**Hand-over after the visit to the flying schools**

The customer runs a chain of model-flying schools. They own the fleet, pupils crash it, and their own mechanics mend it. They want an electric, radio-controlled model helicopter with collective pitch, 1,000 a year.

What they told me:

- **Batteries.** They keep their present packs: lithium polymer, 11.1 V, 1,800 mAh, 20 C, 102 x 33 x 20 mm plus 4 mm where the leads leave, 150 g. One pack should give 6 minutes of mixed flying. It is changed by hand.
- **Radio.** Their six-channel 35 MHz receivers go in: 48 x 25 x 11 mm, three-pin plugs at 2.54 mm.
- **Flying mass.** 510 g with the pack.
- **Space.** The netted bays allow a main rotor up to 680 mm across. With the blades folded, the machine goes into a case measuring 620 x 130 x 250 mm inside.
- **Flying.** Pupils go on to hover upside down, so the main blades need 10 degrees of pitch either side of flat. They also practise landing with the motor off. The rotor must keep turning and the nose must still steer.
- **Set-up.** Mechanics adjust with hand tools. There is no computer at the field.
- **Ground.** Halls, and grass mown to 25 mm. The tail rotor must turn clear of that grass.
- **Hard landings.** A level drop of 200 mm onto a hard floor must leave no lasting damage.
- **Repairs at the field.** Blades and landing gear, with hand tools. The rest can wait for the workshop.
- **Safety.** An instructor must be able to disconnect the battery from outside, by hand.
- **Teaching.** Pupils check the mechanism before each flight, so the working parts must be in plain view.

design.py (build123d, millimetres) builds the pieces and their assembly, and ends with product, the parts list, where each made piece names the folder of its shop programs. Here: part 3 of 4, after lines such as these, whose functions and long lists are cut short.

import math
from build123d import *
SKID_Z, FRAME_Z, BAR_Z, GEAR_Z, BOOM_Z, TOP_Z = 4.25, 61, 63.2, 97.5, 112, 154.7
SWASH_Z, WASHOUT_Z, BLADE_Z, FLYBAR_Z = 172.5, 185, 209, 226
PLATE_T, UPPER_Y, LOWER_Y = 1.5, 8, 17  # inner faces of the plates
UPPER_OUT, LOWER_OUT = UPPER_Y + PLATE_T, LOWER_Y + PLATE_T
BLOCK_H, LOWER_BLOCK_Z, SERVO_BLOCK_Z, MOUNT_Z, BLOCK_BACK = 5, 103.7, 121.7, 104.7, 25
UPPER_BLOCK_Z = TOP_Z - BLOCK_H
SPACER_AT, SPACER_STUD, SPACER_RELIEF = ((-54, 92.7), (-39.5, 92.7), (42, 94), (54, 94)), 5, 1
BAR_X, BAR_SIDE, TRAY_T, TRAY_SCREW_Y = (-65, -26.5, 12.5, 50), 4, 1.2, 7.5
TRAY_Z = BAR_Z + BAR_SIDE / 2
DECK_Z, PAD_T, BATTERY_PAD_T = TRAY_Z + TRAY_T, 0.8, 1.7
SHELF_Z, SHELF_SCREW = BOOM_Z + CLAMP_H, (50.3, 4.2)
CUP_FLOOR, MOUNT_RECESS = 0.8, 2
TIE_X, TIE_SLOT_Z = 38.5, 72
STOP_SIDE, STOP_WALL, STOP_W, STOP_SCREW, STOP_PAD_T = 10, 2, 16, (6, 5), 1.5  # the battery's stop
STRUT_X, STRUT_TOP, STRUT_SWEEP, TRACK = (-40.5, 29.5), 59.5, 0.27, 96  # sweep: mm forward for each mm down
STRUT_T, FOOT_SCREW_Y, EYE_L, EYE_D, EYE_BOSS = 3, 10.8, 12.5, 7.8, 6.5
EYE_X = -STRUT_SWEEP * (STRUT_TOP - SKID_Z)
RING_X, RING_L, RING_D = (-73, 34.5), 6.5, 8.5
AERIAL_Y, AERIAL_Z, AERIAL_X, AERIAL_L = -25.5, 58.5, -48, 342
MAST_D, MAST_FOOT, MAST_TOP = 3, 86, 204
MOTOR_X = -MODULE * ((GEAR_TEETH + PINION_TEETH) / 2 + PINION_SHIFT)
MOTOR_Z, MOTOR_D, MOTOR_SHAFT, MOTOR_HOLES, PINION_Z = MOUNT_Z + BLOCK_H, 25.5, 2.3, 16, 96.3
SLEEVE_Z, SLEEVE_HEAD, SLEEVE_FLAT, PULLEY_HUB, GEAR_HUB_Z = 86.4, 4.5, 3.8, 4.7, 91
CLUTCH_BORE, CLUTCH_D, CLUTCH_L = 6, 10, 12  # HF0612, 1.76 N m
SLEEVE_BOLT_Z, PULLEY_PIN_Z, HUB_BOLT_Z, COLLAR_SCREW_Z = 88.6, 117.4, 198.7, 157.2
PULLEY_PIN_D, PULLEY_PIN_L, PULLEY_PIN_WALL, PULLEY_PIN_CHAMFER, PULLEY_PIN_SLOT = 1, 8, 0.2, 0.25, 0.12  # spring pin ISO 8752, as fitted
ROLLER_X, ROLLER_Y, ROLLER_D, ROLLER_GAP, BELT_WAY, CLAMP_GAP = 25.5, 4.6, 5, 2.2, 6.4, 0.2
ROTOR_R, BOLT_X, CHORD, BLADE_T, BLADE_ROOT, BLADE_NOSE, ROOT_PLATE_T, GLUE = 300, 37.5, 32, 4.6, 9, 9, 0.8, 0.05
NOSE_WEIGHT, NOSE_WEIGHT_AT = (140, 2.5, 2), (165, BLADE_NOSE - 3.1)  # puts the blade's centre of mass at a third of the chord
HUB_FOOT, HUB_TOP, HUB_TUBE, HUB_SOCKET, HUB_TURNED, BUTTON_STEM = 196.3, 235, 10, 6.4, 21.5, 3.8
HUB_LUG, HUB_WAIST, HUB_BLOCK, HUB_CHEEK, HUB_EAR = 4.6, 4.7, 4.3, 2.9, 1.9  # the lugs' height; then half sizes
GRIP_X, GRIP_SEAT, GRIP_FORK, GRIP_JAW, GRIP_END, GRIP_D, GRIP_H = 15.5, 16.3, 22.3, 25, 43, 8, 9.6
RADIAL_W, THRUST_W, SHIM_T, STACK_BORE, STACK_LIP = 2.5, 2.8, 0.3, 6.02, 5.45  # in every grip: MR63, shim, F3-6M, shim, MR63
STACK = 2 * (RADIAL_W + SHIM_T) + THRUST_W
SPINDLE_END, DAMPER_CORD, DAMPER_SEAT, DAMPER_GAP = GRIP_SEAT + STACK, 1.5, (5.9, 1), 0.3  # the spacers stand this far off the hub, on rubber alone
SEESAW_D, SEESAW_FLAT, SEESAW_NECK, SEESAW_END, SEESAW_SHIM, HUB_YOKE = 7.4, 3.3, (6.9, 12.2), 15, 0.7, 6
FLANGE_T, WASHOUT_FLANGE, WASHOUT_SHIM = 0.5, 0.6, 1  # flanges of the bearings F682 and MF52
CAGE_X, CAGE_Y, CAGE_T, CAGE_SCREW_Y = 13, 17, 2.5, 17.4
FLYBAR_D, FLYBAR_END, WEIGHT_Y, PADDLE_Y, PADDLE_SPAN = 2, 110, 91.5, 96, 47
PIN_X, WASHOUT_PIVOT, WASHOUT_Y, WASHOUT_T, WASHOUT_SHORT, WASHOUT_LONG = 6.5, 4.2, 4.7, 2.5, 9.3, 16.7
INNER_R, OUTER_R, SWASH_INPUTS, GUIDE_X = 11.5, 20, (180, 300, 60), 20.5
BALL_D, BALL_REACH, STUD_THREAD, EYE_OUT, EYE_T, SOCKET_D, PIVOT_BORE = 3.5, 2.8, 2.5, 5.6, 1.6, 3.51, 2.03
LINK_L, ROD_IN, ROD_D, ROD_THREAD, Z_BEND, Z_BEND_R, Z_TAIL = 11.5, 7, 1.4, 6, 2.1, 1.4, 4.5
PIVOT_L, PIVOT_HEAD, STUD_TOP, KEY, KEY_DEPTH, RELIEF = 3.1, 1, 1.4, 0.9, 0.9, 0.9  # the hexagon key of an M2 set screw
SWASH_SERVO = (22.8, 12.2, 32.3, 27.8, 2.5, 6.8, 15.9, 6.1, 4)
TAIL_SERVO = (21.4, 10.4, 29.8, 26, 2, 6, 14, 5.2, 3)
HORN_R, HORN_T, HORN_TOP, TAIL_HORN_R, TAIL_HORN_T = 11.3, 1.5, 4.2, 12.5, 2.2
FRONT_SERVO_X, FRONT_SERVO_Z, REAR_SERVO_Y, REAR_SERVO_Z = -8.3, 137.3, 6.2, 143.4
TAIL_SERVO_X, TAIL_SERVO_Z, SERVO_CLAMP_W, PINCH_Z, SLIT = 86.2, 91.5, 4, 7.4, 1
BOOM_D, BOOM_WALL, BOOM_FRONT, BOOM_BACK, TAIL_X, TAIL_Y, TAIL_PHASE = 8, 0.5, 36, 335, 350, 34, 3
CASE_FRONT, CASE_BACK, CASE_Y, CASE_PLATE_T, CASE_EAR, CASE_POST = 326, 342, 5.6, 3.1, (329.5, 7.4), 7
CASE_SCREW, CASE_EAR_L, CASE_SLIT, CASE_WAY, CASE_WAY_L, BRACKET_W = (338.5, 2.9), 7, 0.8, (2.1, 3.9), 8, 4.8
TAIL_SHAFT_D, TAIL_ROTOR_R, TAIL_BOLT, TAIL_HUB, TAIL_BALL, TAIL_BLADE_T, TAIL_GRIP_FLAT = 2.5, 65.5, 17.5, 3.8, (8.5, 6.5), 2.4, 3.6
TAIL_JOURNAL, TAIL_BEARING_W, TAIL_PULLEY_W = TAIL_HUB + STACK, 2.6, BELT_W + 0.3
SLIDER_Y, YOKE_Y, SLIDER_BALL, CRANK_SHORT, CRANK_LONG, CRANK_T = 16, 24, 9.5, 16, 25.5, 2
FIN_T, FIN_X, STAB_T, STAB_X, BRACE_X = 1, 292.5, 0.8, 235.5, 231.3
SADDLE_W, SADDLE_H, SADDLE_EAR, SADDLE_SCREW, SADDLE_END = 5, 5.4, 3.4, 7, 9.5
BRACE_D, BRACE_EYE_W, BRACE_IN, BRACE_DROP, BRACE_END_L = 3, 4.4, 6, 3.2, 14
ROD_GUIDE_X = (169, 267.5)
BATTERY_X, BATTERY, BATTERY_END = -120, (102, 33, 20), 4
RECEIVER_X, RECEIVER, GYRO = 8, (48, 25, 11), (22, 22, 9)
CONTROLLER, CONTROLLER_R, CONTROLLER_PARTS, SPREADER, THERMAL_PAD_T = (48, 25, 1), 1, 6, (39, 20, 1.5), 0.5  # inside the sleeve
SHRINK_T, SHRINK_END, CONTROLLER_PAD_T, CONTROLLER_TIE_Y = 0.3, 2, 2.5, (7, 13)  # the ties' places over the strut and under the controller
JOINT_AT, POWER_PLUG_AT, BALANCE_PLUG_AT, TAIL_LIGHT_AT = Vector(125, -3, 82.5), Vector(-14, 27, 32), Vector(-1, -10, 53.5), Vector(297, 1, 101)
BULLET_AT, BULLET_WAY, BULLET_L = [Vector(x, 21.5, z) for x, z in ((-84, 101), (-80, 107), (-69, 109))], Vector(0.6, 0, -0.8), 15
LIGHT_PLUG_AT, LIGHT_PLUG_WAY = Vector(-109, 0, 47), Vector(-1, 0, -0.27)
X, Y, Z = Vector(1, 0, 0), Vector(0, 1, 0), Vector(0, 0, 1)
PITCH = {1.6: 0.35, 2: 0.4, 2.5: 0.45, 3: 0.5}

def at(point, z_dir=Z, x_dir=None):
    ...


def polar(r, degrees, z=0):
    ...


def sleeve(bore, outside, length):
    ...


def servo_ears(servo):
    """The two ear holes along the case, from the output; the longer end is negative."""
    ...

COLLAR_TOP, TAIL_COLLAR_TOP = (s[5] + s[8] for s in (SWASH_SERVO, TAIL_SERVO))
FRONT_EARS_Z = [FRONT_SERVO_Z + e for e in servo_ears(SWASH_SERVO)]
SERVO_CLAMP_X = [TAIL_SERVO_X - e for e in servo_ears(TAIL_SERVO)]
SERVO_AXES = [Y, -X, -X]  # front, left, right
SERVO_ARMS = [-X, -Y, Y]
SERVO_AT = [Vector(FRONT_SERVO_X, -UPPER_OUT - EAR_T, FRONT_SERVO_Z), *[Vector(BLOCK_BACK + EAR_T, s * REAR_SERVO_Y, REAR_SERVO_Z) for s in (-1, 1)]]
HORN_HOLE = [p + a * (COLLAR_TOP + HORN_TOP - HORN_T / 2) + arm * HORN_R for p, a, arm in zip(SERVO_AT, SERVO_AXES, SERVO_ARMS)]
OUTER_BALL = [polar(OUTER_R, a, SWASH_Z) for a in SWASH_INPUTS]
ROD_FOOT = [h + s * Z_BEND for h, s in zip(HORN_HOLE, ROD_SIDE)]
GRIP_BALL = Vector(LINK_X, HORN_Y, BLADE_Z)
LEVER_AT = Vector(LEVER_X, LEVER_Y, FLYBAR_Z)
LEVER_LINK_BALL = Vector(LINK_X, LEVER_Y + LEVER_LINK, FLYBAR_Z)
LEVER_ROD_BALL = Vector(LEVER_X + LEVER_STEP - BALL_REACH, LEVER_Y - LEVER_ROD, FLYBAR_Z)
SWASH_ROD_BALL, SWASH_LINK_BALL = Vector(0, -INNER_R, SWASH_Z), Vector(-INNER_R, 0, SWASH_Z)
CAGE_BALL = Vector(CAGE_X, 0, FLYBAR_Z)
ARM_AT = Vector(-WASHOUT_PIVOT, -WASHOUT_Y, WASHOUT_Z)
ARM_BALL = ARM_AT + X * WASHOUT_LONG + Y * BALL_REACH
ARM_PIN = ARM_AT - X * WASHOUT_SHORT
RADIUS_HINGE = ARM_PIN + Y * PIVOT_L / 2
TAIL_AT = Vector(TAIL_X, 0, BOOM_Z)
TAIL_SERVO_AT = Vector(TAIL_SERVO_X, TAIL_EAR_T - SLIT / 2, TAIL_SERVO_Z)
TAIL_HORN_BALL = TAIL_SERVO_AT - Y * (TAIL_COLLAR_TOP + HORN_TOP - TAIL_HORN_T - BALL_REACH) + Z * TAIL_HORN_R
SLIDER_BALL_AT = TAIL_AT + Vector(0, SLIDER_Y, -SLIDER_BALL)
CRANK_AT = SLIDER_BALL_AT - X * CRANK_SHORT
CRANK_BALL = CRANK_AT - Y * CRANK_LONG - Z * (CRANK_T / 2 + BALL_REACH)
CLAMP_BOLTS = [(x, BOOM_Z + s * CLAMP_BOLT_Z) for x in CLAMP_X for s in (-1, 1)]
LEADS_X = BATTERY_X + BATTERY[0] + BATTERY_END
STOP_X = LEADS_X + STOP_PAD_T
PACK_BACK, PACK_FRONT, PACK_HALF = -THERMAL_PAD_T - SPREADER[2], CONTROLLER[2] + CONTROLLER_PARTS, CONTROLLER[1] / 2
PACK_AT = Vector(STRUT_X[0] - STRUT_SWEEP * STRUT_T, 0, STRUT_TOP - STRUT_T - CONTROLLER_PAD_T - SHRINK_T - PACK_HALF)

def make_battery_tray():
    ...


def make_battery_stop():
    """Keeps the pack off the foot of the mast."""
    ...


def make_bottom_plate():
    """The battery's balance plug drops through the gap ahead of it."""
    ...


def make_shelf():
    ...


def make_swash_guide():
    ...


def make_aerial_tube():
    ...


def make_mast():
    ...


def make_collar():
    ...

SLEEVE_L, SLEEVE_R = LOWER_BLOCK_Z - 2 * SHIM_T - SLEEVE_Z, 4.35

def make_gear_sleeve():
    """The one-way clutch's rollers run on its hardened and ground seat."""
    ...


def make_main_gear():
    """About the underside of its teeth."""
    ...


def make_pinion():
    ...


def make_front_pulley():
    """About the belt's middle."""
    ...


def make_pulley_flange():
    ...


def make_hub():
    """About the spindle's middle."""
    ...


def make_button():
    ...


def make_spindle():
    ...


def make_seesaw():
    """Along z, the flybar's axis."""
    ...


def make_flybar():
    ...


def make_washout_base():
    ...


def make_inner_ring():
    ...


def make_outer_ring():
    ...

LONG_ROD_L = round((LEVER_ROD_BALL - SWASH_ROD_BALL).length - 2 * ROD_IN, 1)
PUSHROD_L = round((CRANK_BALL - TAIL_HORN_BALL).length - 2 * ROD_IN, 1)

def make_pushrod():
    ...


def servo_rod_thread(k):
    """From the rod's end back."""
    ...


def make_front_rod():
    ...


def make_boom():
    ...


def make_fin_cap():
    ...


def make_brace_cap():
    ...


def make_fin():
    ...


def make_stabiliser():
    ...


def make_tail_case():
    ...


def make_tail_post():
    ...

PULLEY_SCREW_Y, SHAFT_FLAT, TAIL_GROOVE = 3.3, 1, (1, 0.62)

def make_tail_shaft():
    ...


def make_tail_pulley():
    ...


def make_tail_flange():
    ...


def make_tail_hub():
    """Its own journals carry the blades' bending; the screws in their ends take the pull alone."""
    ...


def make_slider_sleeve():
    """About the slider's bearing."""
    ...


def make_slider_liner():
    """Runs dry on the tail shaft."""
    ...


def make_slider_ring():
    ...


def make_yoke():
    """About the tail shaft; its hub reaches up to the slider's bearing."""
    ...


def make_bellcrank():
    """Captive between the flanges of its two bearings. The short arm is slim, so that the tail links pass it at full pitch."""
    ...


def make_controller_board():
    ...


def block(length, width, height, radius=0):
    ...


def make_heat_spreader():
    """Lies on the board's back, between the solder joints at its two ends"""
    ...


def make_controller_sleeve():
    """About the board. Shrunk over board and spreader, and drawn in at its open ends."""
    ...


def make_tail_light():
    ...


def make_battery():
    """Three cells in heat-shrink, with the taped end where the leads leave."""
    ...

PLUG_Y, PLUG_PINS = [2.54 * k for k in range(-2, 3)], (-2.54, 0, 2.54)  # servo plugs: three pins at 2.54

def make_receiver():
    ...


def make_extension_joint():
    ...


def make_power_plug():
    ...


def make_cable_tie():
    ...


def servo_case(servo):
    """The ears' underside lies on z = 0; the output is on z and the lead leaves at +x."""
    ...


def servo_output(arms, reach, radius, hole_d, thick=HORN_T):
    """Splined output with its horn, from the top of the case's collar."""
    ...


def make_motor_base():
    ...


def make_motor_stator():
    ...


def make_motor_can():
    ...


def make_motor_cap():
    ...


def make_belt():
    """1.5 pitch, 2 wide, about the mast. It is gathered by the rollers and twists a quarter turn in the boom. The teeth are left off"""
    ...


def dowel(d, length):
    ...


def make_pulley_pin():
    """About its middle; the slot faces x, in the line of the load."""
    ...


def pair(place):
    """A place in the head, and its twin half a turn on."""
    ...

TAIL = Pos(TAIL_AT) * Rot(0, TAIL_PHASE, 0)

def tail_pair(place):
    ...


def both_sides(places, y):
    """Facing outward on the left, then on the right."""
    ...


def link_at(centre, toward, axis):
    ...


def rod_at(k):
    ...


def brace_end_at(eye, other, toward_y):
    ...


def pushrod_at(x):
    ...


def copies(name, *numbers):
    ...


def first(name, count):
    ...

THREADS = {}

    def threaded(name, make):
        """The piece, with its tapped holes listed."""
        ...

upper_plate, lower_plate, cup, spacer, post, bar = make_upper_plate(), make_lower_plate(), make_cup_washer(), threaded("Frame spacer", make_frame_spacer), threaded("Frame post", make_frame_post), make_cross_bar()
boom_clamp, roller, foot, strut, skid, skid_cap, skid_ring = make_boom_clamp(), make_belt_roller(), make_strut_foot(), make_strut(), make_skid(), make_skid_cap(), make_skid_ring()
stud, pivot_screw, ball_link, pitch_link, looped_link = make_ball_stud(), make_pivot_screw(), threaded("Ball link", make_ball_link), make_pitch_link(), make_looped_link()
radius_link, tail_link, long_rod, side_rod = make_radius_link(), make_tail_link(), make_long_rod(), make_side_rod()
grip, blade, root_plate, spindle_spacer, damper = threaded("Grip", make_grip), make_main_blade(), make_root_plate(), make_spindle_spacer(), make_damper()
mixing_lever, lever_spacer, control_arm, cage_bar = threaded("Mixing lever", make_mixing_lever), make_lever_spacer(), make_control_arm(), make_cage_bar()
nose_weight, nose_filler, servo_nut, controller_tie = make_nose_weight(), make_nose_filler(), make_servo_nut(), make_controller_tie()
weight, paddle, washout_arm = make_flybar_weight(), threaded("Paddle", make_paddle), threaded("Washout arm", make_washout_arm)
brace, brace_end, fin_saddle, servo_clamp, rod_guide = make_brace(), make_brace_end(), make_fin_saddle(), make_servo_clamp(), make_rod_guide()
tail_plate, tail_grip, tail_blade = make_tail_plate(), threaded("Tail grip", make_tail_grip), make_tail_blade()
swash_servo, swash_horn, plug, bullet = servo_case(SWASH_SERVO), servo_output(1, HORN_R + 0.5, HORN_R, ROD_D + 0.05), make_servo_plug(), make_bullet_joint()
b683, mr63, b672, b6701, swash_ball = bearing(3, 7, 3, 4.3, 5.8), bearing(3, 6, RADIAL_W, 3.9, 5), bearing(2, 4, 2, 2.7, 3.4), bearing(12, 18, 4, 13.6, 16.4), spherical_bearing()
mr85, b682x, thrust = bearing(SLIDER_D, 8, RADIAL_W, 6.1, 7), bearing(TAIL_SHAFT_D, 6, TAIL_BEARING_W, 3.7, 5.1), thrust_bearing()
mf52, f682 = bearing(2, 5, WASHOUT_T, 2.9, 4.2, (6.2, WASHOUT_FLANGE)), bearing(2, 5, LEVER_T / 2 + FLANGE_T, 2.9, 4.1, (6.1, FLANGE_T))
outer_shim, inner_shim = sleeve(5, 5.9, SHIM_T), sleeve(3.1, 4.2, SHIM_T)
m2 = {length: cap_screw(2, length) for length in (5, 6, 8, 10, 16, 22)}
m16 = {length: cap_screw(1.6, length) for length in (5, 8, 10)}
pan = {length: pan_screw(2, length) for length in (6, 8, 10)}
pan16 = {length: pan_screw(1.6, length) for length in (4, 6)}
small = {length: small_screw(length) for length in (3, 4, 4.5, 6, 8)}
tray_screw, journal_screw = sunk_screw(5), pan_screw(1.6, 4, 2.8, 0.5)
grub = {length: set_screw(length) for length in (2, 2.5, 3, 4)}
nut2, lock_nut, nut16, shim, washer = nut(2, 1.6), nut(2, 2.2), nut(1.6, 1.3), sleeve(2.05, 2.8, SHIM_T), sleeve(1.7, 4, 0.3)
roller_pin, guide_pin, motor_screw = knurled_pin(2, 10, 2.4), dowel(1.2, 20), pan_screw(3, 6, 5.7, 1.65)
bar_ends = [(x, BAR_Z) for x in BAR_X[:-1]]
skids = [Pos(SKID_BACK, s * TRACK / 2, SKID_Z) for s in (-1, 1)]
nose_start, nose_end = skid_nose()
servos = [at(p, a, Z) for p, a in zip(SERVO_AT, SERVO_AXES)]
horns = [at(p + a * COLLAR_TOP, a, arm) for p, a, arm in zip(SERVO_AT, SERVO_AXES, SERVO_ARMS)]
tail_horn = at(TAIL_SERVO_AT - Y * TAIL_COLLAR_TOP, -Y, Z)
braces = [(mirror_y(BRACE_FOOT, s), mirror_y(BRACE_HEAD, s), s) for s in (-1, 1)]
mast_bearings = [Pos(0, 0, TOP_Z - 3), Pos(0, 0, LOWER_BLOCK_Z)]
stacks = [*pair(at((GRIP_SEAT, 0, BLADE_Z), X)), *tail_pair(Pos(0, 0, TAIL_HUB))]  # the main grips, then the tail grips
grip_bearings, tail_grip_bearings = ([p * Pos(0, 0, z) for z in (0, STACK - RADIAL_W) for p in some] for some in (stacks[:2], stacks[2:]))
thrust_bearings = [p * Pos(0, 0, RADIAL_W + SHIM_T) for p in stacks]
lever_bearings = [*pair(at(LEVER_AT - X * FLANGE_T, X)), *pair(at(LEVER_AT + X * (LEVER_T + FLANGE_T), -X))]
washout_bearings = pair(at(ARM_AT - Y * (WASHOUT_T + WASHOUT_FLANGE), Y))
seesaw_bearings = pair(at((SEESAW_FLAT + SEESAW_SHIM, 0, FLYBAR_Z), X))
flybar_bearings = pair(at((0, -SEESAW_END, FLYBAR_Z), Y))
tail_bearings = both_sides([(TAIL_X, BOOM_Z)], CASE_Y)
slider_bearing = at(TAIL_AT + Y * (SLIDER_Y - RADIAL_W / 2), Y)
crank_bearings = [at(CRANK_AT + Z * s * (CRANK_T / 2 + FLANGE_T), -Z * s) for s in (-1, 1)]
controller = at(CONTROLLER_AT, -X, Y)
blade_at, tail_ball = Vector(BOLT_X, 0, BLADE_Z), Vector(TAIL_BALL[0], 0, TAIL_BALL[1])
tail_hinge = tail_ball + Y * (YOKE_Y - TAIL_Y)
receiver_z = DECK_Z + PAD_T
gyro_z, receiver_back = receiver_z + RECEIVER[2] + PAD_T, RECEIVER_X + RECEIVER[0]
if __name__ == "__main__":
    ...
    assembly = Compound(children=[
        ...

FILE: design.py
        *[p * nut2 for p in both_sides(CLAMP_BOLTS, UPPER_OUT)[4:]],  # Clamp nut
        *[at((x, 0, z), Y) * post for x, z in SPACER_AT],  # Frame post
        *[p * spacer for p in both_sides(SPACER_AT, UPPER_OUT)],  # Frame spacer
        *[p * m2[6] for p in both_sides(SPACER_AT, LOWER_OUT + CUP_FLOOR)],  # Spacer screw
        *[Pos(x, 0, BAR_Z) * bar for x in BAR_X],  # Cross bar
        *[p * m2[6] for p in both_sides(bar_ends, LOWER_OUT + CUP_FLOOR)],  # Bar screw
        Pos(0, 0, TRAY_Z) * make_battery_tray(),  # Battery tray-1
        Pos(0, 0, TRAY_Z) * make_bottom_plate(),  # Bottom plate-1
        *[Pos(x, s * TRAY_SCREW_Y, DECK_Z) * tray_screw for x in BAR_X for s in (-1, 1)],  # Tray screw
        Pos(STOP_X, 0, DECK_Z) * make_battery_stop(),  # Battery stop-1
        at((LEADS_X, 0, DECK_Z + STOP_SIDE / 2), X) * block(STOP_W, STOP_SIDE, STOP_PAD_T),  # Stop pad-1
        *[at((STOP_X + STOP_SCREW[0], s * STOP_SCREW[1], TRAY_Z), -Z) * small[3] for s in (-1, 1)],  # Stop screw
        Pos(0, 0, SHELF_Z) * make_shelf(),  # Shelf-1
        *[Pos(SHELF_SCREW[0], s * SHELF_SCREW[1], SHELF_Z + PLATE_T) * pan[6] for s in (-1, 1)],  # Shelf screw
        Pos(GUIDE_X, 0, UPPER_BLOCK_Z) * make_swash_guide(),  # Swash guide-1
        at((GUIDE_X + 1.2 + 3, 0, TOP_Z - BLOCK_H / 2), X) * grub[3],  # Guide set screw-1

        *[at((x, s * LOWER_Y, STRUT_TOP), Z, X * s) * foot for s in (-1, 1) for x in STRUT_X],  # Strut foot
        *[p * pan[6] for p in both_sides([(x, BAR_Z) for x in STRUT_X], LOWER_Y + 3.2)],  # Foot screw
        *[Pos(x, 0, 0) * strut for x in STRUT_X],  # Strut
        *[at((x, s * FOOT_SCREW_Y, STRUT_TOP - STRUT_T), -Z) * m2[8] for s in (-1, 1) for x in STRUT_X],  # Strut screw
        *[p * skid for p in skids],  # Skid
        *[p * grub[4] for p in both_sides([(x + EYE_X, SKID_Z) for x in STRUT_X], TRACK / 2 + EYE_BOSS)],  # Skid set screw
        *[p * q * skid_cap for q in (at((0, 0, 0), X), at(nose_end, nose_end - nose_start, Y)) for p in skids],  # Skid cap
        *[at((x - RING_L / 2, s * TRACK / 2, SKID_Z), X) * skid_ring for x in RING_X for s in (-1, 1)],  # Skid ring
        at((AERIAL_X, AERIAL_Y, AERIAL_Z), X) * make_aerial_tube(),  # Aerial tube-1

        Pos(MOTOR_X, 0, MOTOR_Z) * make_motor_base(),  # Motor base-1
        Pos(MOTOR_X, 0, MOTOR_Z) * make_motor_stator(),  # Motor stator-1
        Pos(MOTOR_X, 0, MOTOR_Z + 5.8) * make_motor_can(),  # Motor can-1
        Pos(MOTOR_X, 0, MOTOR_Z + 20.4) * make_motor_cap(),  # Motor cap-1
        Pos(MOTOR_X, 0, PINION_Z) * dowel(MOTOR_SHAFT, MOTOR_Z + 27.2 - PINION_Z),  # Motor shaft-1
        Pos(MOTOR_X, 0, MOTOR_Z + 0.1) * sleeve(MOTOR_SHAFT, 4.5, 0.8),  # Motor clip-1
        *[at((MOTOR_X + s * MOTOR_HOLES / 2, 0, MOUNT_Z + MOUNT_RECESS), -Z) * motor_screw for s in (-1, 1)],  # Motor screw
        Pos(MOTOR_X, 0, PINION_Z) * make_pinion(),  # Pinion-1
        Pos(0, 0, MAST_FOOT) * make_mast(),  # Mast-1
        *[p * b683[0] for p in mast_bearings],  # Mast bearing inner
        *[p * b683[1] for p in mast_bearings],  # Mast bearing outer
        Pos(0, 0, TOP_Z) * make_collar(),  # Collar-1
        at((0, MAST_D / 2 + 3, COLLAR_SCREW_Z), Y) * grub[3],  # Collar set screw-1
        Pos(0, 0, SLEEVE_Z) * make_gear_sleeve(),  # Gear sleeve-1
        Pos(0, 0, GEAR_HUB_Z) * sleeve(CLUTCH_BORE, CLUTCH_D, CLUTCH_L),  # One-way clutch-1
        Pos(0, 0, SLEEVE_Z + SLEEVE_L) * sleeve(3.1, 9, SHIM_T),  # Gear washer-1
        Pos(0, 0, LOWER_BLOCK_Z - SHIM_T) * inner_shim,  # Mast shim-1
        Pos(0, 0, GEAR_Z) * make_main_gear(),  # Main gear-1
        Pos(0, 0, BOOM_Z) * Rot(0, 0, 180) * make_front_pulley(),  # Front pulley-1
        Pos(0, 0, BOOM_Z + 1.6) * make_pulley_flange(),  # Pulley flange-1
        at((0, -SLEEVE_FLAT, SLEEVE_BOLT_Z), -Y) * m16[8],  # Cross bolt-1
        at((0, 0, PULLEY_PIN_Z), Y) * make_pulley_pin(),  # Pulley pin-1
        Pos(0, 0, BOOM_Z) * make_belt(),  # Belt-1

        Pos(0, 0, SWASH_Z) * swash_ball[0],  # Swash ball-1
        Pos(0, 0, SWASH_Z) * swash_ball[1],  # Swash ball race-1
        Pos(0, 0, SWASH_Z) * threaded("Inner ring", make_inner_ring),  # Inner ring-1
        Pos(0, 0, SWASH_Z) * threaded("Outer ring", make_outer_ring),  # Outer ring-1
        Pos(0, 0, SWASH_Z - 7.2) * b6701[0],  # Swash bearing inner-1
        Pos(0, 0, SWASH_Z - 7.2) * b6701[1],  # Swash bearing outer-1
        at((14.6, 0, SWASH_Z), X) * dowel(1.5, 10),  # Swash pin-1
        *[at(b, polar(1, a), Z) * stud for b, a in zip(OUTER_BALL, SWASH_INPUTS)],  # Ball stud
        *[p * stud for b, out in ((SWASH_ROD_BALL, -Y), (SWASH_LINK_BALL, -X), (GRIP_BALL, -X), (LEVER_LINK_BALL, X), (LEVER_ROD_BALL, -X), (ARM_BALL, Y)) for p in pair(at(b, out))],  # Ball stud
        *[at(b, out) * stud for b, out in ((TAIL_HORN_BALL, Y), (CRANK_BALL, -Z), (SLIDER_BALL_AT, -Z))],  # Ball stud
        *[p * stud for p in tail_pair(at(tail_ball, X))],  # Ball stud
        Pos(0, 0, WASHOUT_Z) * make_washout_base(),  # Washout base-1
        *[p * washout_arm for p in pair(at(ARM_AT, -Y))],  # Washout arm
        *[p * mf52[0] for p in washout_bearings],  # Washout bearing inner
        *[p * mf52[1] for p in washout_bearings],  # Washout bearing outer
        *[p * Pos(0, 0, WASHOUT_T) * sleeve(2.05, 2.8, WASHOUT_SHIM) for p in washout_bearings],  # Washout shim
        *[p * Rot(180, 0, 0) * m2[6] for p in washout_bearings],  # Washout screw
        *[p * radius_link for p in pair(at(RADIUS_HINGE, X, -Z))],  # Radius link
        *[p * pivot_screw for p in [*pair(at(ARM_PIN, Y)), *tail_pair(at(tail_hinge - X * PIVOT_L / 2, X))]],  # Pivot screw

        Pos(0, 0, BLADE_Z) * threaded("Hub", make_hub),  # Hub-1
        at((0, -HUB_SOCKET / 2, HUB_BOLT_Z), -Y) * m16[8],  # Hub bolt-1

        at((0, HUB_SOCKET / 2, HUB_BOLT_Z), Y) * nut16,  # Hub nut-1
        Pos(0, 0, HUB_TOP) * make_button(),  # Button-1
        *[p * guide_pin for p in pair(Pos(PIN_X, 0, HUB_FOOT + HUB_LUG - 20))],  # Guide pin
        at((0, 0, BLADE_Z), X) * make_spindle(),  # Spindle-1
        *[p * damper for p in pair(at((HUB_TUBE + (DAMPER_GAP - DAMPER_SEAT[1]) / 2, 0, BLADE_Z), X))],  # Damper
        *[p * spindle_spacer for p in pair(at((HUB_TUBE + DAMPER_GAP, 0, BLADE_Z), X))],  # Spindle spacer
        *[p * grip for p in pair(Pos(0, 0, BLADE_Z))],  # Grip
        *[p * mr63[0] for p in grip_bearings],  # Grip bearing inner
        *[p * mr63[1] for p in grip_bearings],  # Grip bearing outer
        *[p * thrust[0] for p in thrust_bearings],  # Thrust bearing inner
        *[p * thrust[1] for p in thrust_bearings],  # Thrust bearing outer
        *[p * Pos(0, 0, -SHIM_T) * outer_shim for p in thrust_bearings],  # Outer shim
        *[p * Pos(0, 0, THRUST_W) * inner_shim for p in thrust_bearings],  # Inner shim
        *[p * Pos(0, 0, STACK) * washer for p in stacks],  # Spindle washer
        *[p * Pos(0, 0, STACK + SHIM_T) * m16[5] for p in stacks[:2]],  # Spindle screw
        *[p * blade for p in pair(at(blade_at, -Z))],  # Main blade
        *[p * Pos(*NOSE_WEIGHT_AT) * nose_weight for p in pair(at(blade_at, -Z))],  # Nose weight
        *[p * nose_filler for p in pair(at(blade_at, -Z))],  # Nose filler
        *[p * root_plate for z in (-BLADE_T / 2 - GLUE, BLADE_T / 2 + GLUE + ROOT_PLATE_T) for p in pair(at(blade_at + Z * z, -Z))],  # Root plate
        *[p * m2[16] for p in pair(Pos(blade_at + Z * GRIP_H / 2))],  # Blade bolt
        *[p * lock_nut for p in pair(at(blade_at - Z * GRIP_H / 2, -Z))],  # Blade nut
        at((0, 0, FLYBAR_Z), Y) * make_seesaw(),  # Seesaw-1
        *[p * b672[0] for p in seesaw_bearings],  # Seesaw bearing inner
        *[p * b672[1] for p in seesaw_bearings],  # Seesaw bearing outer
        *[p * Pos(0, 0, -SEESAW_SHIM) * sleeve(2.05, 2.8, SEESAW_SHIM) for p in seesaw_bearings],  # Seesaw shim
        *[p * Pos(0, 0, 2) * small[4.5] for p in seesaw_bearings],  # Seesaw screw
        *[p * b672[0] for p in flybar_bearings],  # Flybar bearing inner
        *[p * b672[1] for p in flybar_bearings],  # Flybar bearing outer
        at((0, 0, FLYBAR_Z), Y) * make_flybar(),  # Flybar-1
        *[p * control_arm for p in pair(at((0, -CAGE_Y - CAGE_T, FLYBAR_Z), Y))],  # Control arm
        *[p * grub[2.5] for p in pair(Pos(0, -CAGE_SCREW_Y, FLYBAR_Z + FLYBAR_D / 2 + 2.5))],  # Arm set screw
        *[p * cage_bar for p in pair(at(CAGE_BALL, Y))],  # Cage bar
        *[p * pan16[6] for p in pair(at(CAGE_BALL - Y * (CAGE_Y + CAGE_T), -Y))],  # Cage screw
        *[p * weight for p in pair(at((0, -WEIGHT_Y, FLYBAR_Z), -Y))],  # Flybar weight
        *[p * grub[2] for p in pair(Pos(0, -WEIGHT_Y - 2.25, FLYBAR_Z + FLYBAR_D / 2 + 2))],  # Weight set screw
        *[p * paddle for p in pair(Pos(0, -PADDLE_Y, FLYBAR_Z) * Rot(0, 180, 0))],  # Paddle
        *[p * mixing_lever for p in pair(at(LEVER_AT, X))],  # Mixing lever
        *[p * f682[0] for p in lever_bearings],  # Lever bearing inner
        *[p * f682[1] for p in lever_bearings],  # Lever bearing outer
        *[p * Rot(180, 0, 0) * lever_spacer for p in lever_bearings[:2]],  # Lever spacer
        *[p * Rot(180, 0, 0) * small[8] for p in lever_bearings[2:]],  # Lever screw
        *[p * pitch_link for p in pair(link_at(LEVER_LINK_BALL, GRIP_BALL, X))],  # Pitch link
        *[p * looped_link for p in pair(link_at(CAGE_BALL, ARM_BALL, Y))],  # Looped link
        *[link_at(b, f, polar(1, a)) * ball_link for b, f, a in zip(OUTER_BALL, ROD_FOOT, SWASH_INPUTS)],  # Ball link
        *[p * ball_link for q in (link_at(SWASH_ROD_BALL, LEVER_ROD_BALL, Y), link_at(LEVER_ROD_BALL, SWASH_ROD_BALL, X)) for p in pair(q)],  # Ball link
        *[p * ball_link for p in (link_at(TAIL_HORN_BALL, CRANK_BALL, Y), link_at(CRANK_BALL, TAIL_HORN_BALL, Z))],  # Ball link
        *[p * Pos(0, 0, ROD_IN) * long_rod for p in pair(at(SWASH_ROD_BALL, LEVER_ROD_BALL - SWASH_ROD_BALL))],  # Long rod
        rod_at(0) * make_front_rod(),  # Front rod-1
        *[rod_at(k) * side_rod for k in (1, 2)],  # Side rod

        *[p * swash_servo for p in servos],  # Swash servo
        *[p * swash_horn for p in horns],  # Swash servo horn
        *[p * Pos(0, 0, HORN_TOP) * small[4] for p in [*horns, tail_horn]],  # Horn screw
        *[p * at((x, 0, 0), -Z) * pan[6] for p in servos for x in servo_ears(SWASH_SERVO)],  # Servo screw
        *[at((FRONT_SERVO_X, 1 - UPPER_Y, z), Y) * servo_nut for z in FRONT_EARS_Z],  # Servo nut
        at(TAIL_SERVO_AT, -Y, -X) * servo_case(TAIL_SERVO),  # Tail servo-1
        tail_horn * servo_output(4, 15, TAIL_HORN_R, 1.6, TAIL_HORN_T),  # Tail servo horn-1
        *[at((x, TAIL_SERVO_AT.Y, TAIL_SERVO_Z), Y) * pan16[4] for x in SERVO_CLAMP_X],  # Tail servo screw
        *[at((x - SERVO_CLAMP_W / 2, 0, BOOM_Z), X) * servo_clamp for x in SERVO_CLAMP_X],  # Servo clamp
        *[at((x, SLIT / 2 + 2.2, BOOM_Z - PINCH_Z), Y) * m16[5] for x in SERVO_CLAMP_X],  # Pinch screw
        at((CASE_EAR[0], -2.8, BOOM_Z + CASE_EAR[1]), -Y) * m16[5],  # Pinch screw-3

        at((BOOM_FRONT, 0, BOOM_Z), X) * make_boom(),  # Boom-1
        *[at((x, 0, BOOM_Z), X, pushrod_at(x) - Vector(x, 0, BOOM_Z)) * rod_guide for x in ROD_GUIDE_X],  # Rod guide
        at(TAIL_HORN_BALL, CRANK_BALL - TAIL_HORN_BALL) * Pos(0, 0, ROD_IN) * make_pushrod(),  # Pushrod-1
        *[at((x - SADDLE_W / 2, 0, BOOM_Z), X, way) * fin_saddle for x, way in ((FIN_X, Z), (STAB_X, Y))],  # Fin saddle
        at((FIN_X - SADDLE_W / 2, 0, BOOM_Z), X, -Z) * make_fin_cap(),  # Fin cap-1
        at((BRACE_X - SADDLE_W / 2, 0, BOOM_Z), X, -Y) * make_brace_cap(),  # Brace cap-1
        at((FIN_X, -SADDLE_H, BOOM_Z), -Y) * make_fin(),  # Fin-1
        Pos(STAB_X, 0, BOOM_Z + SADDLE_H) * make_stabiliser(),  # Stabiliser-1
        *[at((FIN_X, -SADDLE_H - FIN_T, BOOM_Z + s * SADDLE_SCREW), -Y) * pan[10] for s in (-1, 1)],  # Fin screw
        *[Pos(STAB_X, s * SADDLE_SCREW, BOOM_Z + SADDLE_H + STAB_T) * pan[10] for s in (-1, 1)],  # Stabiliser screw
        *[at(low, high - low) * Pos(0, 0, BRACE_IN) * brace for low, high, s in braces],  # Brace
        *[p * brace_end for low, high, s in braces for p in (brace_end_at(low, high, -s), brace_end_at(high, low, s))],  # Brace end
        *[at(low + Y * s * BRACE_EYE_W / 2, Y * s) * m2[10] for low, high, s in braces],  # Brace foot screw
        *[at(high + Y * s * BRACE_EYE_W / 2, Y * s) * pan[8] for low, high, s in braces],  # Brace head screw

        Pos(TAIL_AT) * make_tail_case(),  # Tail case-1
        *[p * tail_plate for p in tail_bearings],  # Tail plate
        *[p * b682x[0] for p in tail_bearings],  # Tail bearing inner
        *[p * b682x[1] for p in tail_bearings],  # Tail bearing outer
        at(TAIL_AT + X * CASE_POST, Y) * make_tail_post(),  # Tail post-1
        *[p * pan16[6] for p in both_sides([*[(CASE_SCREW[0], BOOM_Z + s * CASE_SCREW[1]) for s in (-1, 1)], (TAIL_X + CASE_POST, BOOM_Z)], CASE_Y + CASE_PLATE_T)],  # Case screw
        TAIL * at((0, 0, 0), Y) * make_tail_shaft(),  # Tail shaft-1
        TAIL * at((0, 0, 0), Y) * make_tail_pulley(),  # Tail pulley-1
        TAIL * at((0, -TAIL_PULLEY_W / 2, 0), -Y) * make_tail_flange(),  # Tail flange-1
        TAIL * at((SHAFT_FLAT + 3, PULLEY_SCREW_Y, 0), X) * grub[3],  # Pulley set screw-1
        TAIL * Pos(0, TAIL_Y, 0) * make_tail_hub(),  # Tail hub-1
        TAIL * at((SHAFT_FLAT + 2.5, TAIL_Y, 0), X) * grub[2.5],  # Hub set screw-1
        *[p * tail_grip for p in tail_pair(Pos())],  # Tail grip
        *[p * mr63[0] for p in tail_grip_bearings],  # Tail grip bearing inner
        *[p * mr63[1] for p in tail_grip_bearings],  # Tail grip bearing outer
        *[p * Pos(0, 0, STACK + SHIM_T) * journal_screw for p in stacks[2:]],  # Tail grip screw
        *[p * tail_blade for p in tail_pair(Pos(0, 0, TAIL_BOLT))],  # Tail blade
        *[p * m16[10] for p in tail_pair(at((0, -TAIL_GRIP_FLAT, TAIL_BOLT), -Y))],  # Tail blade screw
        *[p * nut16 for p in tail_pair(at((0, TAIL_GRIP_FLAT, TAIL_BOLT), Y))],  # Tail blade nut
        *[p * tail_link for p in tail_pair(at(tail_hinge, X, Y))],  # Tail link
        TAIL * at((0, YOKE_Y, 0), -Y) * threaded("Yoke", make_yoke),  # Yoke-1
        TAIL * at((0, SLIDER_Y, 0), Y) * make_slider_sleeve(),  # Slider sleeve-1
        TAIL * at((0, SLIDER_Y, 0), Y) * make_slider_liner(),  # Slider liner-1
        at(TAIL_AT + Y * SLIDER_Y, Y, -Z) * threaded("Slider ring", make_slider_ring),  # Slider ring-1
        slider_bearing * mr85[0],  # Slider bearing inner-1
        slider_bearing * mr85[1],  # Slider bearing outer-1
        Pos(CRANK_AT) * threaded("Bellcrank", make_bellcrank),  # Bellcrank-1
        *[p * f682[0] for p in crank_bearings],  # Crank bearing inner
        *[p * f682[1] for p in crank_bearings],  # Crank bearing outer
        crank_bearings[1] * Rot(180, 0, 0) * shim,  # Crank shim-1
        crank_bearings[0] * Rot(180, 0, 0) * small[6],  # Crank screw-1

        Pos(-58, 0, DECK_Z) * block(46, 22, BATTERY_PAD_T),  # Battery pad-1
        Pos(BATTERY_X, 0, DECK_Z + BATTERY_PAD_T) * make_battery(),  # Battery-1
        Pos(31.5, 0, DECK_Z) * block(30, 22, PAD_T),  # Receiver pad-1
        Pos(RECEIVER_X + RECEIVER[0] / 2, 0, receiver_z) * make_receiver(),  # Receiver-1
        Pos(TIE_X + 2, 0, gyro_z - PAD_T) * block(20, 20, PAD_T),  # Gyro pad-1
        Pos(TIE_X + 2, 0, gyro_z) * block(*GYRO, 0.8),  # Gyro-1
        Pos(TIE_X, 0, 0) * make_cable_tie(),  # Cable tie-1
        *[Pos(receiver_back - 5, y, receiver_z + 5.5) * plug for y in PLUG_Y],  # Servo plug
        Pos(PACK_AT + Z * (PACK_HALF + SHRINK_T)) * block(5, 16, CONTROLLER_PAD_T),  # Controller pad-1
        controller * make_controller_board(),  # Controller board-1
        controller * Pos(0, 0, -THERMAL_PAD_T) * block(*SPREADER[:2], THERMAL_PAD_T),  # Thermal pad-1
        controller * Pos(0, 0, PACK_BACK) * make_heat_spreader(),  # Heat spreader-1
        controller * make_controller_sleeve(),  # Controller sleeve-1
        *[Pos(PACK_AT) * p * controller_tie for p in pair(Pos())],  # Controller tie
        at(TAIL_LIGHT_AT, X) * make_tail_light(),  # Tail light-1
        Pos(JOINT_AT) * make_extension_joint(),  # Extension joint-1
        at(BULLET_AT[0], BULLET_WAY) * bullet,  # Red bullet joint-1
        *[at(p, BULLET_WAY) * bullet for p in BULLET_AT[1:]],  # Black bullet joint
        Pos(POWER_PLUG_AT) * make_power_plug(),  # Power plug-1
        Pos(BALANCE_PLUG_AT) * block(4.5, 12, 7, 0.3),  # Balance plug-1
        at(LIGHT_PLUG_AT, LIGHT_PLUG_WAY, Y) * block(2.8, 5.2, 14, 0.3),  # Light plug-1
    ])

    # ============================================================ pieces
    ALU, STEEL, BRASS, LAMINATE, NYLON = "aluminium 6061-T6", "stainless steel 303", "brass C360", "phenolic laminate", "PA6"
    PURPLE, BRIGHT, BLACK, YELLOW, ORANGE = "#8a1c9c anodised", "aluminium", "black plastic", "#f2c21c plastic", "#f07d12 plastic"
    pieces = {}
    for material, finish, names in (
            (ALU, PURPLE, "Hub, Button, Grip, Seesaw, Mixing lever, Control arm, Cage bar, Washout base, Washout arm, Inner ring, Outer ring, Spindle spacer, Cup washer, "
                          "Upper block, Lower block, Servo block, Motor mount, Tail case, Tail plate, Tail post, Tail grip, Frame post, Frame spacer"),
            (ALU, BRIGHT, "Collar, Lever spacer, Servo clamp, Fin saddle, Fin cap, Brace cap, Bellcrank, Slider ring, Yoke, Tail pulley, Tail flange, Servo nut, Battery stop, Heat spreader"),
            (ALU, "black anodised", "Cross bar, Strut foot"),
            (ALU, "dark grey anodised", "Skid"),  # bent in T4, then aged to T6
            ("alloy steel 42CrMo4", "steel", "Mast, Spindle, Tail shaft"),  # quenched and tempered as sold, about 30 HRC, and ground
            ("case-hardening steel 16MnCr5", "blackened steel", "Gear sleeve"),
            ("phosphor bronze", "bronze", "Belt roller"),
            (STEEL, "stainless steel", "Tail hub, Pivot screw, Flybar weight"),
            ("stainless steel 304", "stainless steel", "Flybar, Long rod, Front rod, Side rod"),
            ("stainless steel 304", "blackened steel", "Pushrod"),
            (BRASS, "brass", "Pinion, Ball stud, Slider sleeve, Nose weight"),
            (LAMINATE, "#a9a9ad plastic", "Upper plate, Lower plate"),
            (LAMINATE, BLACK, "Battery tray, Bottom plate, Shelf, Root plate, Pulley flange"),
            (LAMINATE, "#a0924a plastic", "Fin, Stabiliser"),
            (NYLON, BLACK, "Boom clamp, Swash guide, Ball link, Pitch link, Looped link, Radius link, Tail link, Brace end, Rod guide, Front pulley"),
            (NYLON, YELLOW, "Strut, Skid cap"),
            (NYLON, ORANGE, "Paddle, Tail blade"),
            ("acetal (POM)", "#c9bfa4 plastic", "Main gear"),
            ("acetal (POM)", "white plastic", "Slider liner"),
            ("silicone", "#c8a812 rubber", "Skid ring"),
            ("PVC", BLACK, "Aerial tube"),
            ("spruce", "white paint", "Main blade"),
            ("FR4", "green plastic", "Controller board")):
        for name in names.split(", "):
            pieces[name] = {"folder": name.lower().replace(" ", "_"), "material": material, "finish": finish}

    def male(d, start, end):
        return {"male": True, "d": d, "pitch": PITCH[d], "from": start, "to": end}

    def female(d, start, end):
        return {**male(d, start, end), "male": False}

    rod_ends = lambda length: [male(1.6, (0, 0, 0), (0, 0, ROD_THREAD)), male(1.6, (0, 0, length), (0, 0, length - ROD_THREAD))]
    THREADS.update({"Ball stud": [male(1.6, (0, 0, -BALL_REACH), (0, 0, -BALL_REACH - STUD_THREAD))], "Pivot screw": [male(1.6, (0, 0, 0), (0, 0, -STUD_THREAD))],
                    "Button": [male(2, (0, 0, 0), (0, 0, -BUTTON_STEM))], "Long rod": rod_ends(LONG_ROD_L), "Pushrod": rod_ends(PUSHROD_L),
                    "Flybar": [male(2, (0, 0, s * FLYBAR_END), (0, 0, s * (PADDLE_Y - 1))) for s in (-1, 1)],
                    **{name: [male(1.6, *servo_rod_thread(k))] for k, name in enumerate(("Front rod", "Side rod"))}})
    THREADS["Frame spacer"].append(male(2, (0, 0, 0), (0, 0, -SPACER_STUD)))
    for name, threads in THREADS.items():
        pieces[name]["threads"] = threads

    def buy(names, bought, **more):
        for name in names.split(", "):
            pieces[name] = {"bought": bought, **more}

    for names, size in (("Block screw, Bar screw, Spacer screw, Washout screw", "M2x6"), ("Mount screw", "M2x5"), ("Clamp bolt", "M2x22"), ("Blade bolt", "M2x16"),
                        ("Strut screw", "M2x8"), ("Brace foot screw", "M2x10"), ("Cross bolt, Hub bolt", "M1.6x8"), ("Spindle screw, Pinch screw", "M1.6x5")):
        buy(names, f"ISO4762 {size}", finish="blackened steel")
    buy("Tail blade screw", "ISO4762 M1.6x10 12.9", finish="zinc steel")  # high-tensile, coated with zinc flake: the blade's pull bends it between the grip's cheeks
    for names, size in (("Shelf screw, Foot screw, Servo screw", "M2x6"), ("Brace head screw", "M2x8"), ("Fin screw, Stabiliser screw", "M2x10"), ("Tail servo screw", "M1.6x4"),
                        ("Cage screw, Case screw", "M1.6x6")):
        buy(names, f"ISO7045 {size}")
    for names, d, length, head in (("Stop screw", 2, 3, "head 3"), ("Horn screw", 2, 4, "head 3"), ("Seesaw screw", 2, 4.5, "head 3"), ("Crank screw", 2, 6, "head 3"), ("Lever screw", 2, 8, "head 3"),
                                   ("Tray screw", 2, 5, "countersunk head 3"), ("Tail grip screw", 1.6, 4, "head 2.8")):
        buy(names, f"precision screw JCIS 10-70 M{d} x {length}, {head}", material="stainless steel", finish="stainless steel", threads=[male(d, (0, 0, 0), (0, 0, -length))])
    pieces["Horn screw"]["finish"] = "blackened steel"
    for names, length in (("Weight set screw", 2), ("Arm set screw, Hub set screw", 2.5), ("Guide set screw, Collar set screw, Pulley set screw", 3), ("Skid set screw", 4)):
        buy(names, f"ISO4026 M2x{length}")
    for names, bought in (("Motor screw", "ISO7380 M3x6"), ("Clamp nut", "ISO4032 M2"), ("Blade nut", "ISO10511 M2"), ("Hub nut, Tail blade nut", "ISO4032 M1.6"),
                          ("Guide pin", "ISO2338 1.2x20"), ("Swash pin", "ISO2338 1.5x10"), ("Damper", "ORING 3x1.5")):
        buy(names, bought)
    steel = {"material": "steel", "finish": "steel"}
    for name, thick in (("Crank shim", SHIM_T), ("Seesaw shim", SEESAW_SHIM), ("Washout shim", WASHOUT_SHIM)):
        buy(name, f"shim washer 2 x 2.8 x {thick}", **steel)
    buy("Roller pin", "knurled pin 2 x 10, hardened, straight knurl 2.4 long at one end", **steel)
    buy("Pulley pin", f"slotted spring pin ISO 8752 {PULLEY_PIN_D} x {PULLEY_PIN_L}, heavy duty, 0.7 kN", material="spring steel", finish="oiled spring steel", flexible=True)
    buy("Spindle washer", "washer 1.7 x 4 x 0.3", **steel)
    # A blade's pull goes from the grip's lip through the first MR63's outer ring, the outer shim, the thrust bearing, the inner shim and the second MR63's inner ring to the screw:
    # 230 N on a main grip and 110 N on a tail grip at 2400 rpm, none of it through the balls of the radial bearings
    for uses, bought in (("Mast", "BEARING 683"), ("Grip, Tail grip", "ball bearing MR63ZZ, 3 x 6 x 2.5"), ("Thrust", "thrust ball bearing F3-6M, grooved, 3 x 6 x 2.8"),
                         ("Slider", "ball bearing MR85ZZ, 5 x 8 x 2.5"), ("Tail", "ball bearing 682XZZ, 2.5 x 6 x 2.6"), ("Washout", "flanged ball bearing MF52ZZ, 2 x 5 x 2.5"),
                         ("Lever, Crank", "flanged ball bearing F682, 2 x 5 x 1.5"), ("Seesaw, Flybar", "ball bearing 672ZZ, 2 x 4 x 2"), ("Swash", "ball bearing 6701ZZ, 12 x 18 x 4")):
        for use in uses.split(", "):
            buy(f"{use} bearing inner, {use} bearing outer", bought, **steel)
    buy("Swash ball, Swash ball race", "spherical plain bearing 3 x 9 x 5.6", material="brass", finish="brass")
    buy("One-way clutch", "drawn cup roller clutch HF0612-R, knurled, 6 x 10 x 12", grams=3, **steel)
    buy("Gear washer", "shim washer 3 x 9 x 0.3", **steel)
    buy("Mast shim, Inner shim", "shim washer 3 x 4.2 x 0.3", **steel)
    buy("Outer shim", "shim washer 5 x 5.9 x 0.3", **steel)
    buy("Nose filler", "epoxy resin filler", material="resin", finish="white paint")
    buy("Belt", "timing belt 1.5GT, 2 wide, endless, 756 long", material="rubber", finish="black rubber", grams=1.5, flexible=True)
    buy("Boom", "carbon fibre tube 8 x 7, woven, cut to 299", material="carbon fibre", finish=BLACK, grams=5.4)
    buy("Brace", "carbon fibre tube 3 x 2, pultruded, cut to length", material="carbon fibre", finish="#3c3c40 plastic", grams=1.1)
    MOTOR = "brushless outrunner motor 2013, 3800 KV, 11.1 V, 18 A, shaft 2.3"
    buy("Motor base", MOTOR, material="aluminium", finish=PURPLE, grams=7, threads=[female(3, (s * MOTOR_HOLES / 2, 0, 0), (s * MOTOR_HOLES / 2, 0, 4.2)) for s in (-1, 1)])
    buy("Motor stator", MOTOR, material="copper on silicon steel", finish="copper", grams=19)
    buy("Motor can", MOTOR, material="steel", finish="#5c554a steel", grams=16)
    buy("Motor cap", MOTOR, material="aluminium", finish=PURPLE, grams=2.5)
    buy("Motor shaft, Motor clip", MOTOR, **steel)
    horn_thread = female(2, (0, 0, HORN_TOP), (0, 0, -0.4))
    SERVO, GYRO_SERVO = "micro servo SG90, 4.8 V, 0.15 N m, single horn", "sub-micro tail servo, digital, 4.8 V, 0.12 N m, cross horn"
    buy("Swash servo", SERVO, material="pc", finish="#142a9c plastic", grams=8.2)
    buy("Swash servo horn", SERVO, material="pom", finish="white plastic", grams=0.8, threads=[horn_thread])
    buy("Tail servo", GYRO_SERVO, material="pc", finish=BLACK, grams=6.2)
    buy("Tail servo horn", GYRO_SERVO, material="pom", finish="white plastic", grams=0.9, threads=[horn_thread, female(1.6, (TAIL_HORN_R, 0, HORN_TOP - TAIL_HORN_T), (TAIL_HORN_R, 0, HORN_TOP))])
    buy("Battery", "lithium polymer battery pack 3S, 11.1 V, 1800 mAh, 20 C, with balance lead", material="pvc", finish="#fb8f14 plastic", grams=150)
    buy("Receiver", "radio receiver 6 channels, 35 MHz, 5 V", material="abs", finish="#2c3a32 plastic", grams=12)
    buy("Gyro", "heading-hold gyro module, 5 V", material="abs", finish=BLACK, grams=8)
    buy("Servo plug", "servo plug, 3 pins at 2.54, keyed", material="pa6", finish=BLACK, grams=0.4)
    buy("Extension joint", "servo extension plug and socket, 3 pins at 2.54", material="pa6", finish=BLACK, grams=1)
    buy("Power plug", "T-plug connector pair, 2 poles, 50 A", material="pa6", finish="red plastic", grams=4.5)
    for name, finish in (("Red bullet joint", "red plastic"), ("Black bullet joint", BLACK)):
        buy(name, "bullet connector pair 3.5, 1 pole, 40 A, in heat-shrink", material="brass", finish=finish, grams=1)
    buy("Balance plug", "JST XH plug, 4 poles", material="pa6", finish="white plastic", grams=0.3)
    buy("Light plug", "JST RCY plug, 2 poles", material="pa6", finish="red plastic", grams=0.3)
    buy("Cable tie", "cable tie 3.6 x 140, nylon, 180 N", material="pa6", finish="white plastic", flexible=True)
    buy("Controller tie", "cable tie 2.5 x 120, nylon, 80 N", material="pa6", finish="white plastic", flexible=True)
    buy("Controller sleeve", "heat-shrink sleeve, 36 flat, 0.3 thick", material="pvc", finish=YELLOW, flexible=True)
    buy("Thermal pad", "self-adhesive thermal pad 0.5 thick, insulating, 3 W/mK", material="silicone", finish="grey rubber")
    buy("Tail light", "LED 3 mm with its resistor in heat-shrink, 12 V, 20 mA", material="pc", finish="white plastic", grams=0.2)
    # under the pack's centre of mass; it slides until it is pressed home, and lets go when the pack's nose is lifted
    buy("Battery pad", "self-adhesive low-profile mushroom fastener pad, 1.7 thick when mated, polyamide", material="pa6", finish=BLACK)
    buy("Stop pad", "self-adhesive foam strip", material="foam", finish="black foam")
    buy("Receiver pad, Gyro pad, Controller pad", "double-sided foam tape", material="foam", finish="black foam")

    # ============================================================ bodies and joints
    bodies = {"frame": ["Upper plate-1"],
              "rotor": ["Mast-1", *first("Mast bearing inner", 2), "Collar-1", "Collar set screw-1", "Gear sleeve-1", "Gear washer-1", "Mast shim-1", "One-way clutch-1", "Main gear-1", "Front pulley-1", "Pulley flange-1",
                        "Cross bolt-1", "Pulley pin-1", "Hub-1", "Hub bolt-1", "Hub nut-1", "Button-1", "Spindle-1", *first("Grip bearing inner", 4),
                        *[c for name in ("Guide pin", "Damper", "Spindle spacer", "Thrust bearing inner", "Inner shim", "Spindle washer", "Spindle screw", "Seesaw bearing outer") for c in first(name, 2)]],
              "motor": ["Motor can-1", "Motor cap-1", "Motor shaft-1", "Motor clip-1", "Pinion-1"],
              "swash ball": ["Swash ball-1"],
              "inner ring": ["Inner ring-1", "Swash ball race-1", "Swash bearing inner-1", *copies("Ball stud", 4, 5, 6, 7)],
              "outer ring": ["Outer ring-1", "Swash bearing outer-1", "Swash pin-1", *first("Ball stud", 3)],
              "washout": ["Washout base-1", *[c for name in ("Washout bearing inner", "Washout shim", "Washout screw") for c in first(name, 2)]],
              "seesaw": ["Seesaw-1", *first("Lever bearing inner", 4), *[c for name in ("Seesaw bearing inner", "Seesaw shim", "Seesaw screw", "Flybar bearing outer", "Lever spacer", "Lever screw") for c in first(name, 2)]],
              "flybar": ["Flybar-1", *[c for name in ("Flybar bearing inner", "Control arm", "Arm set screw", "Cage bar", "Cage screw", "Flybar weight", "Weight set screw", "Paddle") for c in first(name, 2)]],
              "tail rotor": ["Tail shaft-1", "Tail pulley-1", "Tail flange-1", "Pulley set screw-1", "Tail hub-1", "Hub set screw-1", *first("Tail bearing inner", 2),
                             *first("Tail grip bearing inner", 4), *first("Tail grip screw", 2), *[c for name in ("Thrust bearing inner", "Inner shim", "Spindle washer") for c in copies(name, 3, 4)]],
              "slider": ["Slider sleeve-1", "Slider liner-1", "Yoke-1", "Slider bearing inner-1", *copies("Pivot screw", 3, 4)],
              "slider ring": ["Slider ring-1", "Slider bearing outer-1", "Ball stud-18"],
              "bellcrank": ["Bellcrank-1", *first("Crank bearing outer", 2), "Ball stud-17"],
              "pushrod": ["Pushrod-1", *copies("Ball link", 8, 9)],
              "tail horn": ["Tail servo horn-1", "Horn screw-4", "Ball stud-16"]}
    joints, loops = [], []

    def joint(name, kind, on, moves, place, axis, span=None, **more):
        joints.append({"name": name, "type": kind, "on": on, "moves": moves, "at": place, "axis": axis, **({"range": [-span, span]} if span else {}), **more})

    def link(name, on, place, other, end):
        """A link between two balls."""
        joint(name, "ball", on, name, place, (end - place).normalized(), 25)
        loops.append({"between": [name, other], "type": "ball", "at": end})

    joint("main rotor", "hinge", "frame", "rotor", (0, 0, TOP_Z - 1.5), Z)
    joint("motor", "hinge", "frame", "motor", (MOTOR_X, 0, MOTOR_Z + 10), Z)
    joint("tail rotor", "hinge", "frame", "tail rotor", TAIL_AT, Y)
    joint("collective", "slide", "rotor", "swash ball", (0, 0, SWASH_Z), Z, 5.7)
    joint("cyclic", "ball", "swash ball", "inner ring", (0, 0, SWASH_Z), Z, 14)
    joint("swash bearing", "hinge", "inner ring", "outer ring", (0, 0, SWASH_Z - 5.2), Z)
    loops.append({"between": ["frame", "outer ring"], "type": "slot", "at": (GUIDE_X, 0, SWASH_Z), "axis": X, "along": Z})
    joint("washout", "slide", "rotor", "washout", (0, 0, WASHOUT_Z), Z, 3.7)
    joint("seesaw", "hinge", "rotor", "seesaw", (0, 0, FLYBAR_Z), X, 15, holds_by="load")  # the air on the paddles rocks it
    joint("flybar pitch", "hinge", "seesaw", "flybar", (0, 0, FLYBAR_Z), Y, 22)
    joint("tail servo", "hinge", "frame", "tail horn", TAIL_SERVO_AT - Y * TAIL_COLLAR_TOP, Y, 28)
    joint("bellcrank", "hinge", "frame", "bellcrank", CRANK_AT, Z, 14)
    link("pushrod", "tail horn", TAIL_HORN_BALL, "bellcrank", CRANK_BALL)
    joint("slider", "turn-slide", "tail rotor", "slider", TAIL_AT + Y * SLIDER_Y, Y, range={"slide": [-4, 4], "turn": [-10, 10]})
    joint("slider bearing", "hinge", "slider", "slider ring", TAIL_AT + Y * SLIDER_Y, Y)
    loops.append({"between": ["bellcrank", "slider ring"], "type": "slot", "at": SLIDER_BALL_AT, "axis": X, "along": Z})
    SERVO_NAMES = ["front servo", "left servo", "right servo"]
    for k, (name, rod) in enumerate(zip(SERVO_NAMES, ("Front rod-1", "Side rod-1", "Side rod-2"))):
        bodies[f"{name} horn"], bodies[f"{name} rod"] = [f"Swash servo horn-{k + 1}", f"Horn screw-{k + 1}"], [rod, f"Ball link-{k + 1}"]
        joint(name, "hinge", "frame", f"{name} horn", SERVO_AT[k] + SERVO_AXES[k] * COLLAR_TOP, SERVO_ARMS[k].cross(Z), 38)  # positive lifts the swashplate; all three together end its travel at 32, and the rest serves the cyclic
        link(f"{name} rod", "outer ring", OUTER_BALL[k], f"{name} horn", HORN_HOLE[k])

    for k, s in ((1, 1), (2, -1)):
        head = lambda p: Vector(s * p.X, s * p.Y, p.Z)
        tail = lambda p: (tail_pair(Pos(p))[k - 1]).position
        tail_way = lambda v: tail(v) - tail(Vector())
        bodies.update({f"roller {k}": [f"Belt roller-{k}"],
                       f"grip {k}": [f"Grip-{k}", *copies("Grip bearing outer", k, k + 2), f"Outer shim-{k}", f"Thrust bearing outer-{k}", f"Ball stud-{7 + k}", f"Blade bolt-{k}", f"Blade nut-{k}"],
                       f"blade {k}": [f"Main blade-{k}", f"Nose weight-{k}", f"Nose filler-{k}", *copies("Root plate", k, k + 2)],
                       f"lever {k}": [f"Mixing lever-{k}", *copies("Lever bearing outer", k, k + 2), *copies("Ball stud", 9 + k, 11 + k)],
                       f"pitch link {k}": [f"Pitch link-{k}"], f"looped link {k}": [f"Looped link-{k}"], f"radius link {k}": [f"Radius link-{k}"],
                       f"long rod {k}": [f"Long rod-{k}", *copies("Ball link", 3 + k, 5 + k)],
                       f"washout arm {k}": [f"Washout arm-{k}", f"Washout bearing outer-{k}", f"Ball stud-{13 + k}", f"Pivot screw-{k}"],
                       f"tail grip {k}": [f"Tail grip-{k}", *copies("Tail grip bearing outer", k, k + 2), f"Outer shim-{k + 2}", f"Thrust bearing outer-{k + 2}",
                                          f"Ball stud-{18 + k}", f"Tail blade screw-{k}", f"Tail blade nut-{k}"],
                       f"tail blade {k}": [f"Tail blade-{k}"], f"tail link {k}": [f"Tail link-{k}"]})
        joint(f"roller {k}", "hinge", "frame", f"roller {k}", (ROLLER_X, -s * ROLLER_Y, BOOM_Z), Z)
        joint(f"feathering {k}", "hinge", "rotor", f"grip {k}", head(Vector(20, 0, BLADE_Z)), -X * s, 20)
        joint(f"lead-lag {k}", "hinge", f"grip {k}", f"blade {k}", head(blade_at), Z, range=[-120, 90], holds_by=[f"Grip-{k}", f"Root plate-{k}"])
        joint(f"lever {k}", "hinge", "seesaw", f"lever {k}", head(LEVER_AT + X), X * s, 25)
        link(f"pitch link {k}", f"lever {k}", head(LEVER_LINK_BALL), f"grip {k}", head(GRIP_BALL))
        link(f"long rod {k}", "inner ring", head(SWASH_ROD_BALL), f"lever {k}", head(LEVER_ROD_BALL))
        joint(f"washout arm {k}", "hinge", "washout", f"washout arm {k}", head(ARM_AT - Y * WASHOUT_T / 2), Y * s, 25)
        joint(f"radius link {k}", "hinge", f"washout arm {k}", f"radius link {k}", head(RADIUS_HINGE), Y * s, 30)
        loops.append({"between": [f"radius link {k}", "inner ring"], "type": "ball", "at": head(SWASH_LINK_BALL)})
        link(f"looped link {k}", "flybar", head(CAGE_BALL), f"washout arm {k}", head(ARM_BALL))
        joint(f"tail pitch {k}", "hinge", "tail rotor", f"tail grip {k}", tail(Z * (TAIL_HUB + STACK / 2)), tail_way(Z), 28)
        joint(f"tail lead-lag {k}", "hinge", f"tail grip {k}", f"tail blade {k}", tail(Z * TAIL_BOLT), Y, range=[-88, 94], holds_by=[f"Tail grip-{k}", f"Tail blade-{k}"])
        joint(f"tail link {k}", "hinge", "slider", f"tail link {k}", tail(tail_hinge), tail_way(X), 15)
        loops.append({"between": [f"tail link {k}", f"tail grip {k}"], "type": "ball", "at": tail(tail_ball)})

    joins = [["Pinion-1", "Motor shaft-1", "press"], ["One-way clutch-1", "Main gear-1", "press"], ["Pulley flange-1", "Front pulley-1", "glue"],
             ["Pulley pin-1", "Mast-1", "press"], ["Pulley pin-1", "Front pulley-1", "press"],
             ["One-way clutch-1", "Gear sleeve-1", "clamp"],  # its rollers grip only while the motor drives, and the rotor freewheels otherwise
             ["Battery pad-1", "Battery-1", "glue"],  # the fastener's two halves: the battery peels off, and is shifted forward to trim the balance
             *[[c, "Receiver-1", "press"] for c in first("Servo plug", 5)],  # held by their spring contacts, and pulled by hand
             ["Mast bearing outer-1", "Upper block-1", "press"], ["Mast bearing outer-2", "Lower block-1", "press"], ["Swash ball race-1", "Inner ring-1", "press"],
             ["Swash bearing inner-1", "Inner ring-1", "press"], ["Swash bearing outer-1", "Outer ring-1", "press"], ["Swash pin-1", "Outer ring-1", "glue"],
             ["Slider bearing outer-1", "Slider ring-1", "press"], ["Yoke-1", "Slider sleeve-1", "press"], ["Slider liner-1", "Slider sleeve-1", "press"],
             ["Tail case-1", "Boom-1", "clamp"], ["Fin cap-1", "Boom-1", "clamp"], ["Brace cap-1", "Boom-1", "clamp"],
             ["Battery pad-1", "Battery tray-1", "glue"], ["Stop pad-1", "Battery stop-1", "glue"], ["Receiver pad-1", "Bottom plate-1", "glue"], ["Receiver pad-1", "Receiver-1", "glue"],
             ["Gyro pad-1", "Receiver-1", "glue"], ["Gyro pad-1", "Gyro-1", "glue"], ["Cable tie-1", "Gyro-1", "tie"],
             ["Thermal pad-1", "Controller board-1", "glue"], ["Thermal pad-1", "Heat spreader-1", "glue"], ["Controller pad-1", "Controller sleeve-1", "glue"]]
    for k in (1, 2):
        joins += [[f"Roller pin-{k}", f"Boom clamp-{k}", "press"], [f"Boom clamp-{k}", "Boom-1", "clamp"], [f"Servo clamp-{k}", "Boom-1", "clamp"], [f"Rod guide-{k}", "Boom-1", "glue"],
                  [f"Guide pin-{k}", "Hub-1", "glue"], [f"Seesaw bearing outer-{k}", "Hub-1", "press"], [f"Flybar bearing outer-{k}", "Seesaw-1", "press"],
                  [f"Crank bearing outer-{k}", "Bellcrank-1", "press"], [f"Washout bearing outer-{k}", f"Washout arm-{k}", "press"], [f"Tail bearing outer-{k}", f"Tail plate-{k}", "press"],
                  [f"Nose weight-{k}", f"Main blade-{k}", "glue"], [f"Nose filler-{k}", f"Main blade-{k}", "glue"],
                  [f"Controller tie-{k}", "Strut-1", "tie"], [f"Controller tie-{k}", "Controller sleeve-1", "tie"], ["Aerial tube-1", f"Strut-{k}", "press"], *[[c, f"Brace-{k}", "glue"] for c in copies("Brace end", 2 * k - 1, 2 * k)]]
        for n in (k, k + 2):
            joins += [[f"Grip bearing outer-{n}", f"Grip-{k}", "glue"], [f"Tail grip bearing outer-{n}", f"Tail grip-{k}", "glue"],  # retaining compound
                      [f"Lever bearing outer-{n}", f"Mixing lever-{k}", "press"], [f"Root plate-{n}", f"Main blade-{k}", "glue"], [f"Skid cap-{n}", f"Skid-{k}", "glue"], [f"Skid ring-{n}", f"Skid-{k}", "press"]]

    # ============================================================ order of assembly
    def put(names, way=None, travel=20):
        names = [names] if isinstance(names, str) else names
        return {"put": names, **({"from": way.normalized(), "travel": travel} if way else {})}

    def group(name, *steps):
        return {"group": name, "steps": list(steps)}

    def rings(use, k):
        return [f"{use} bearing inner-{k}", f"{use} bearing outer-{k}"]

    def span(name, start, count):
        return copies(name, *range(start, start + count))
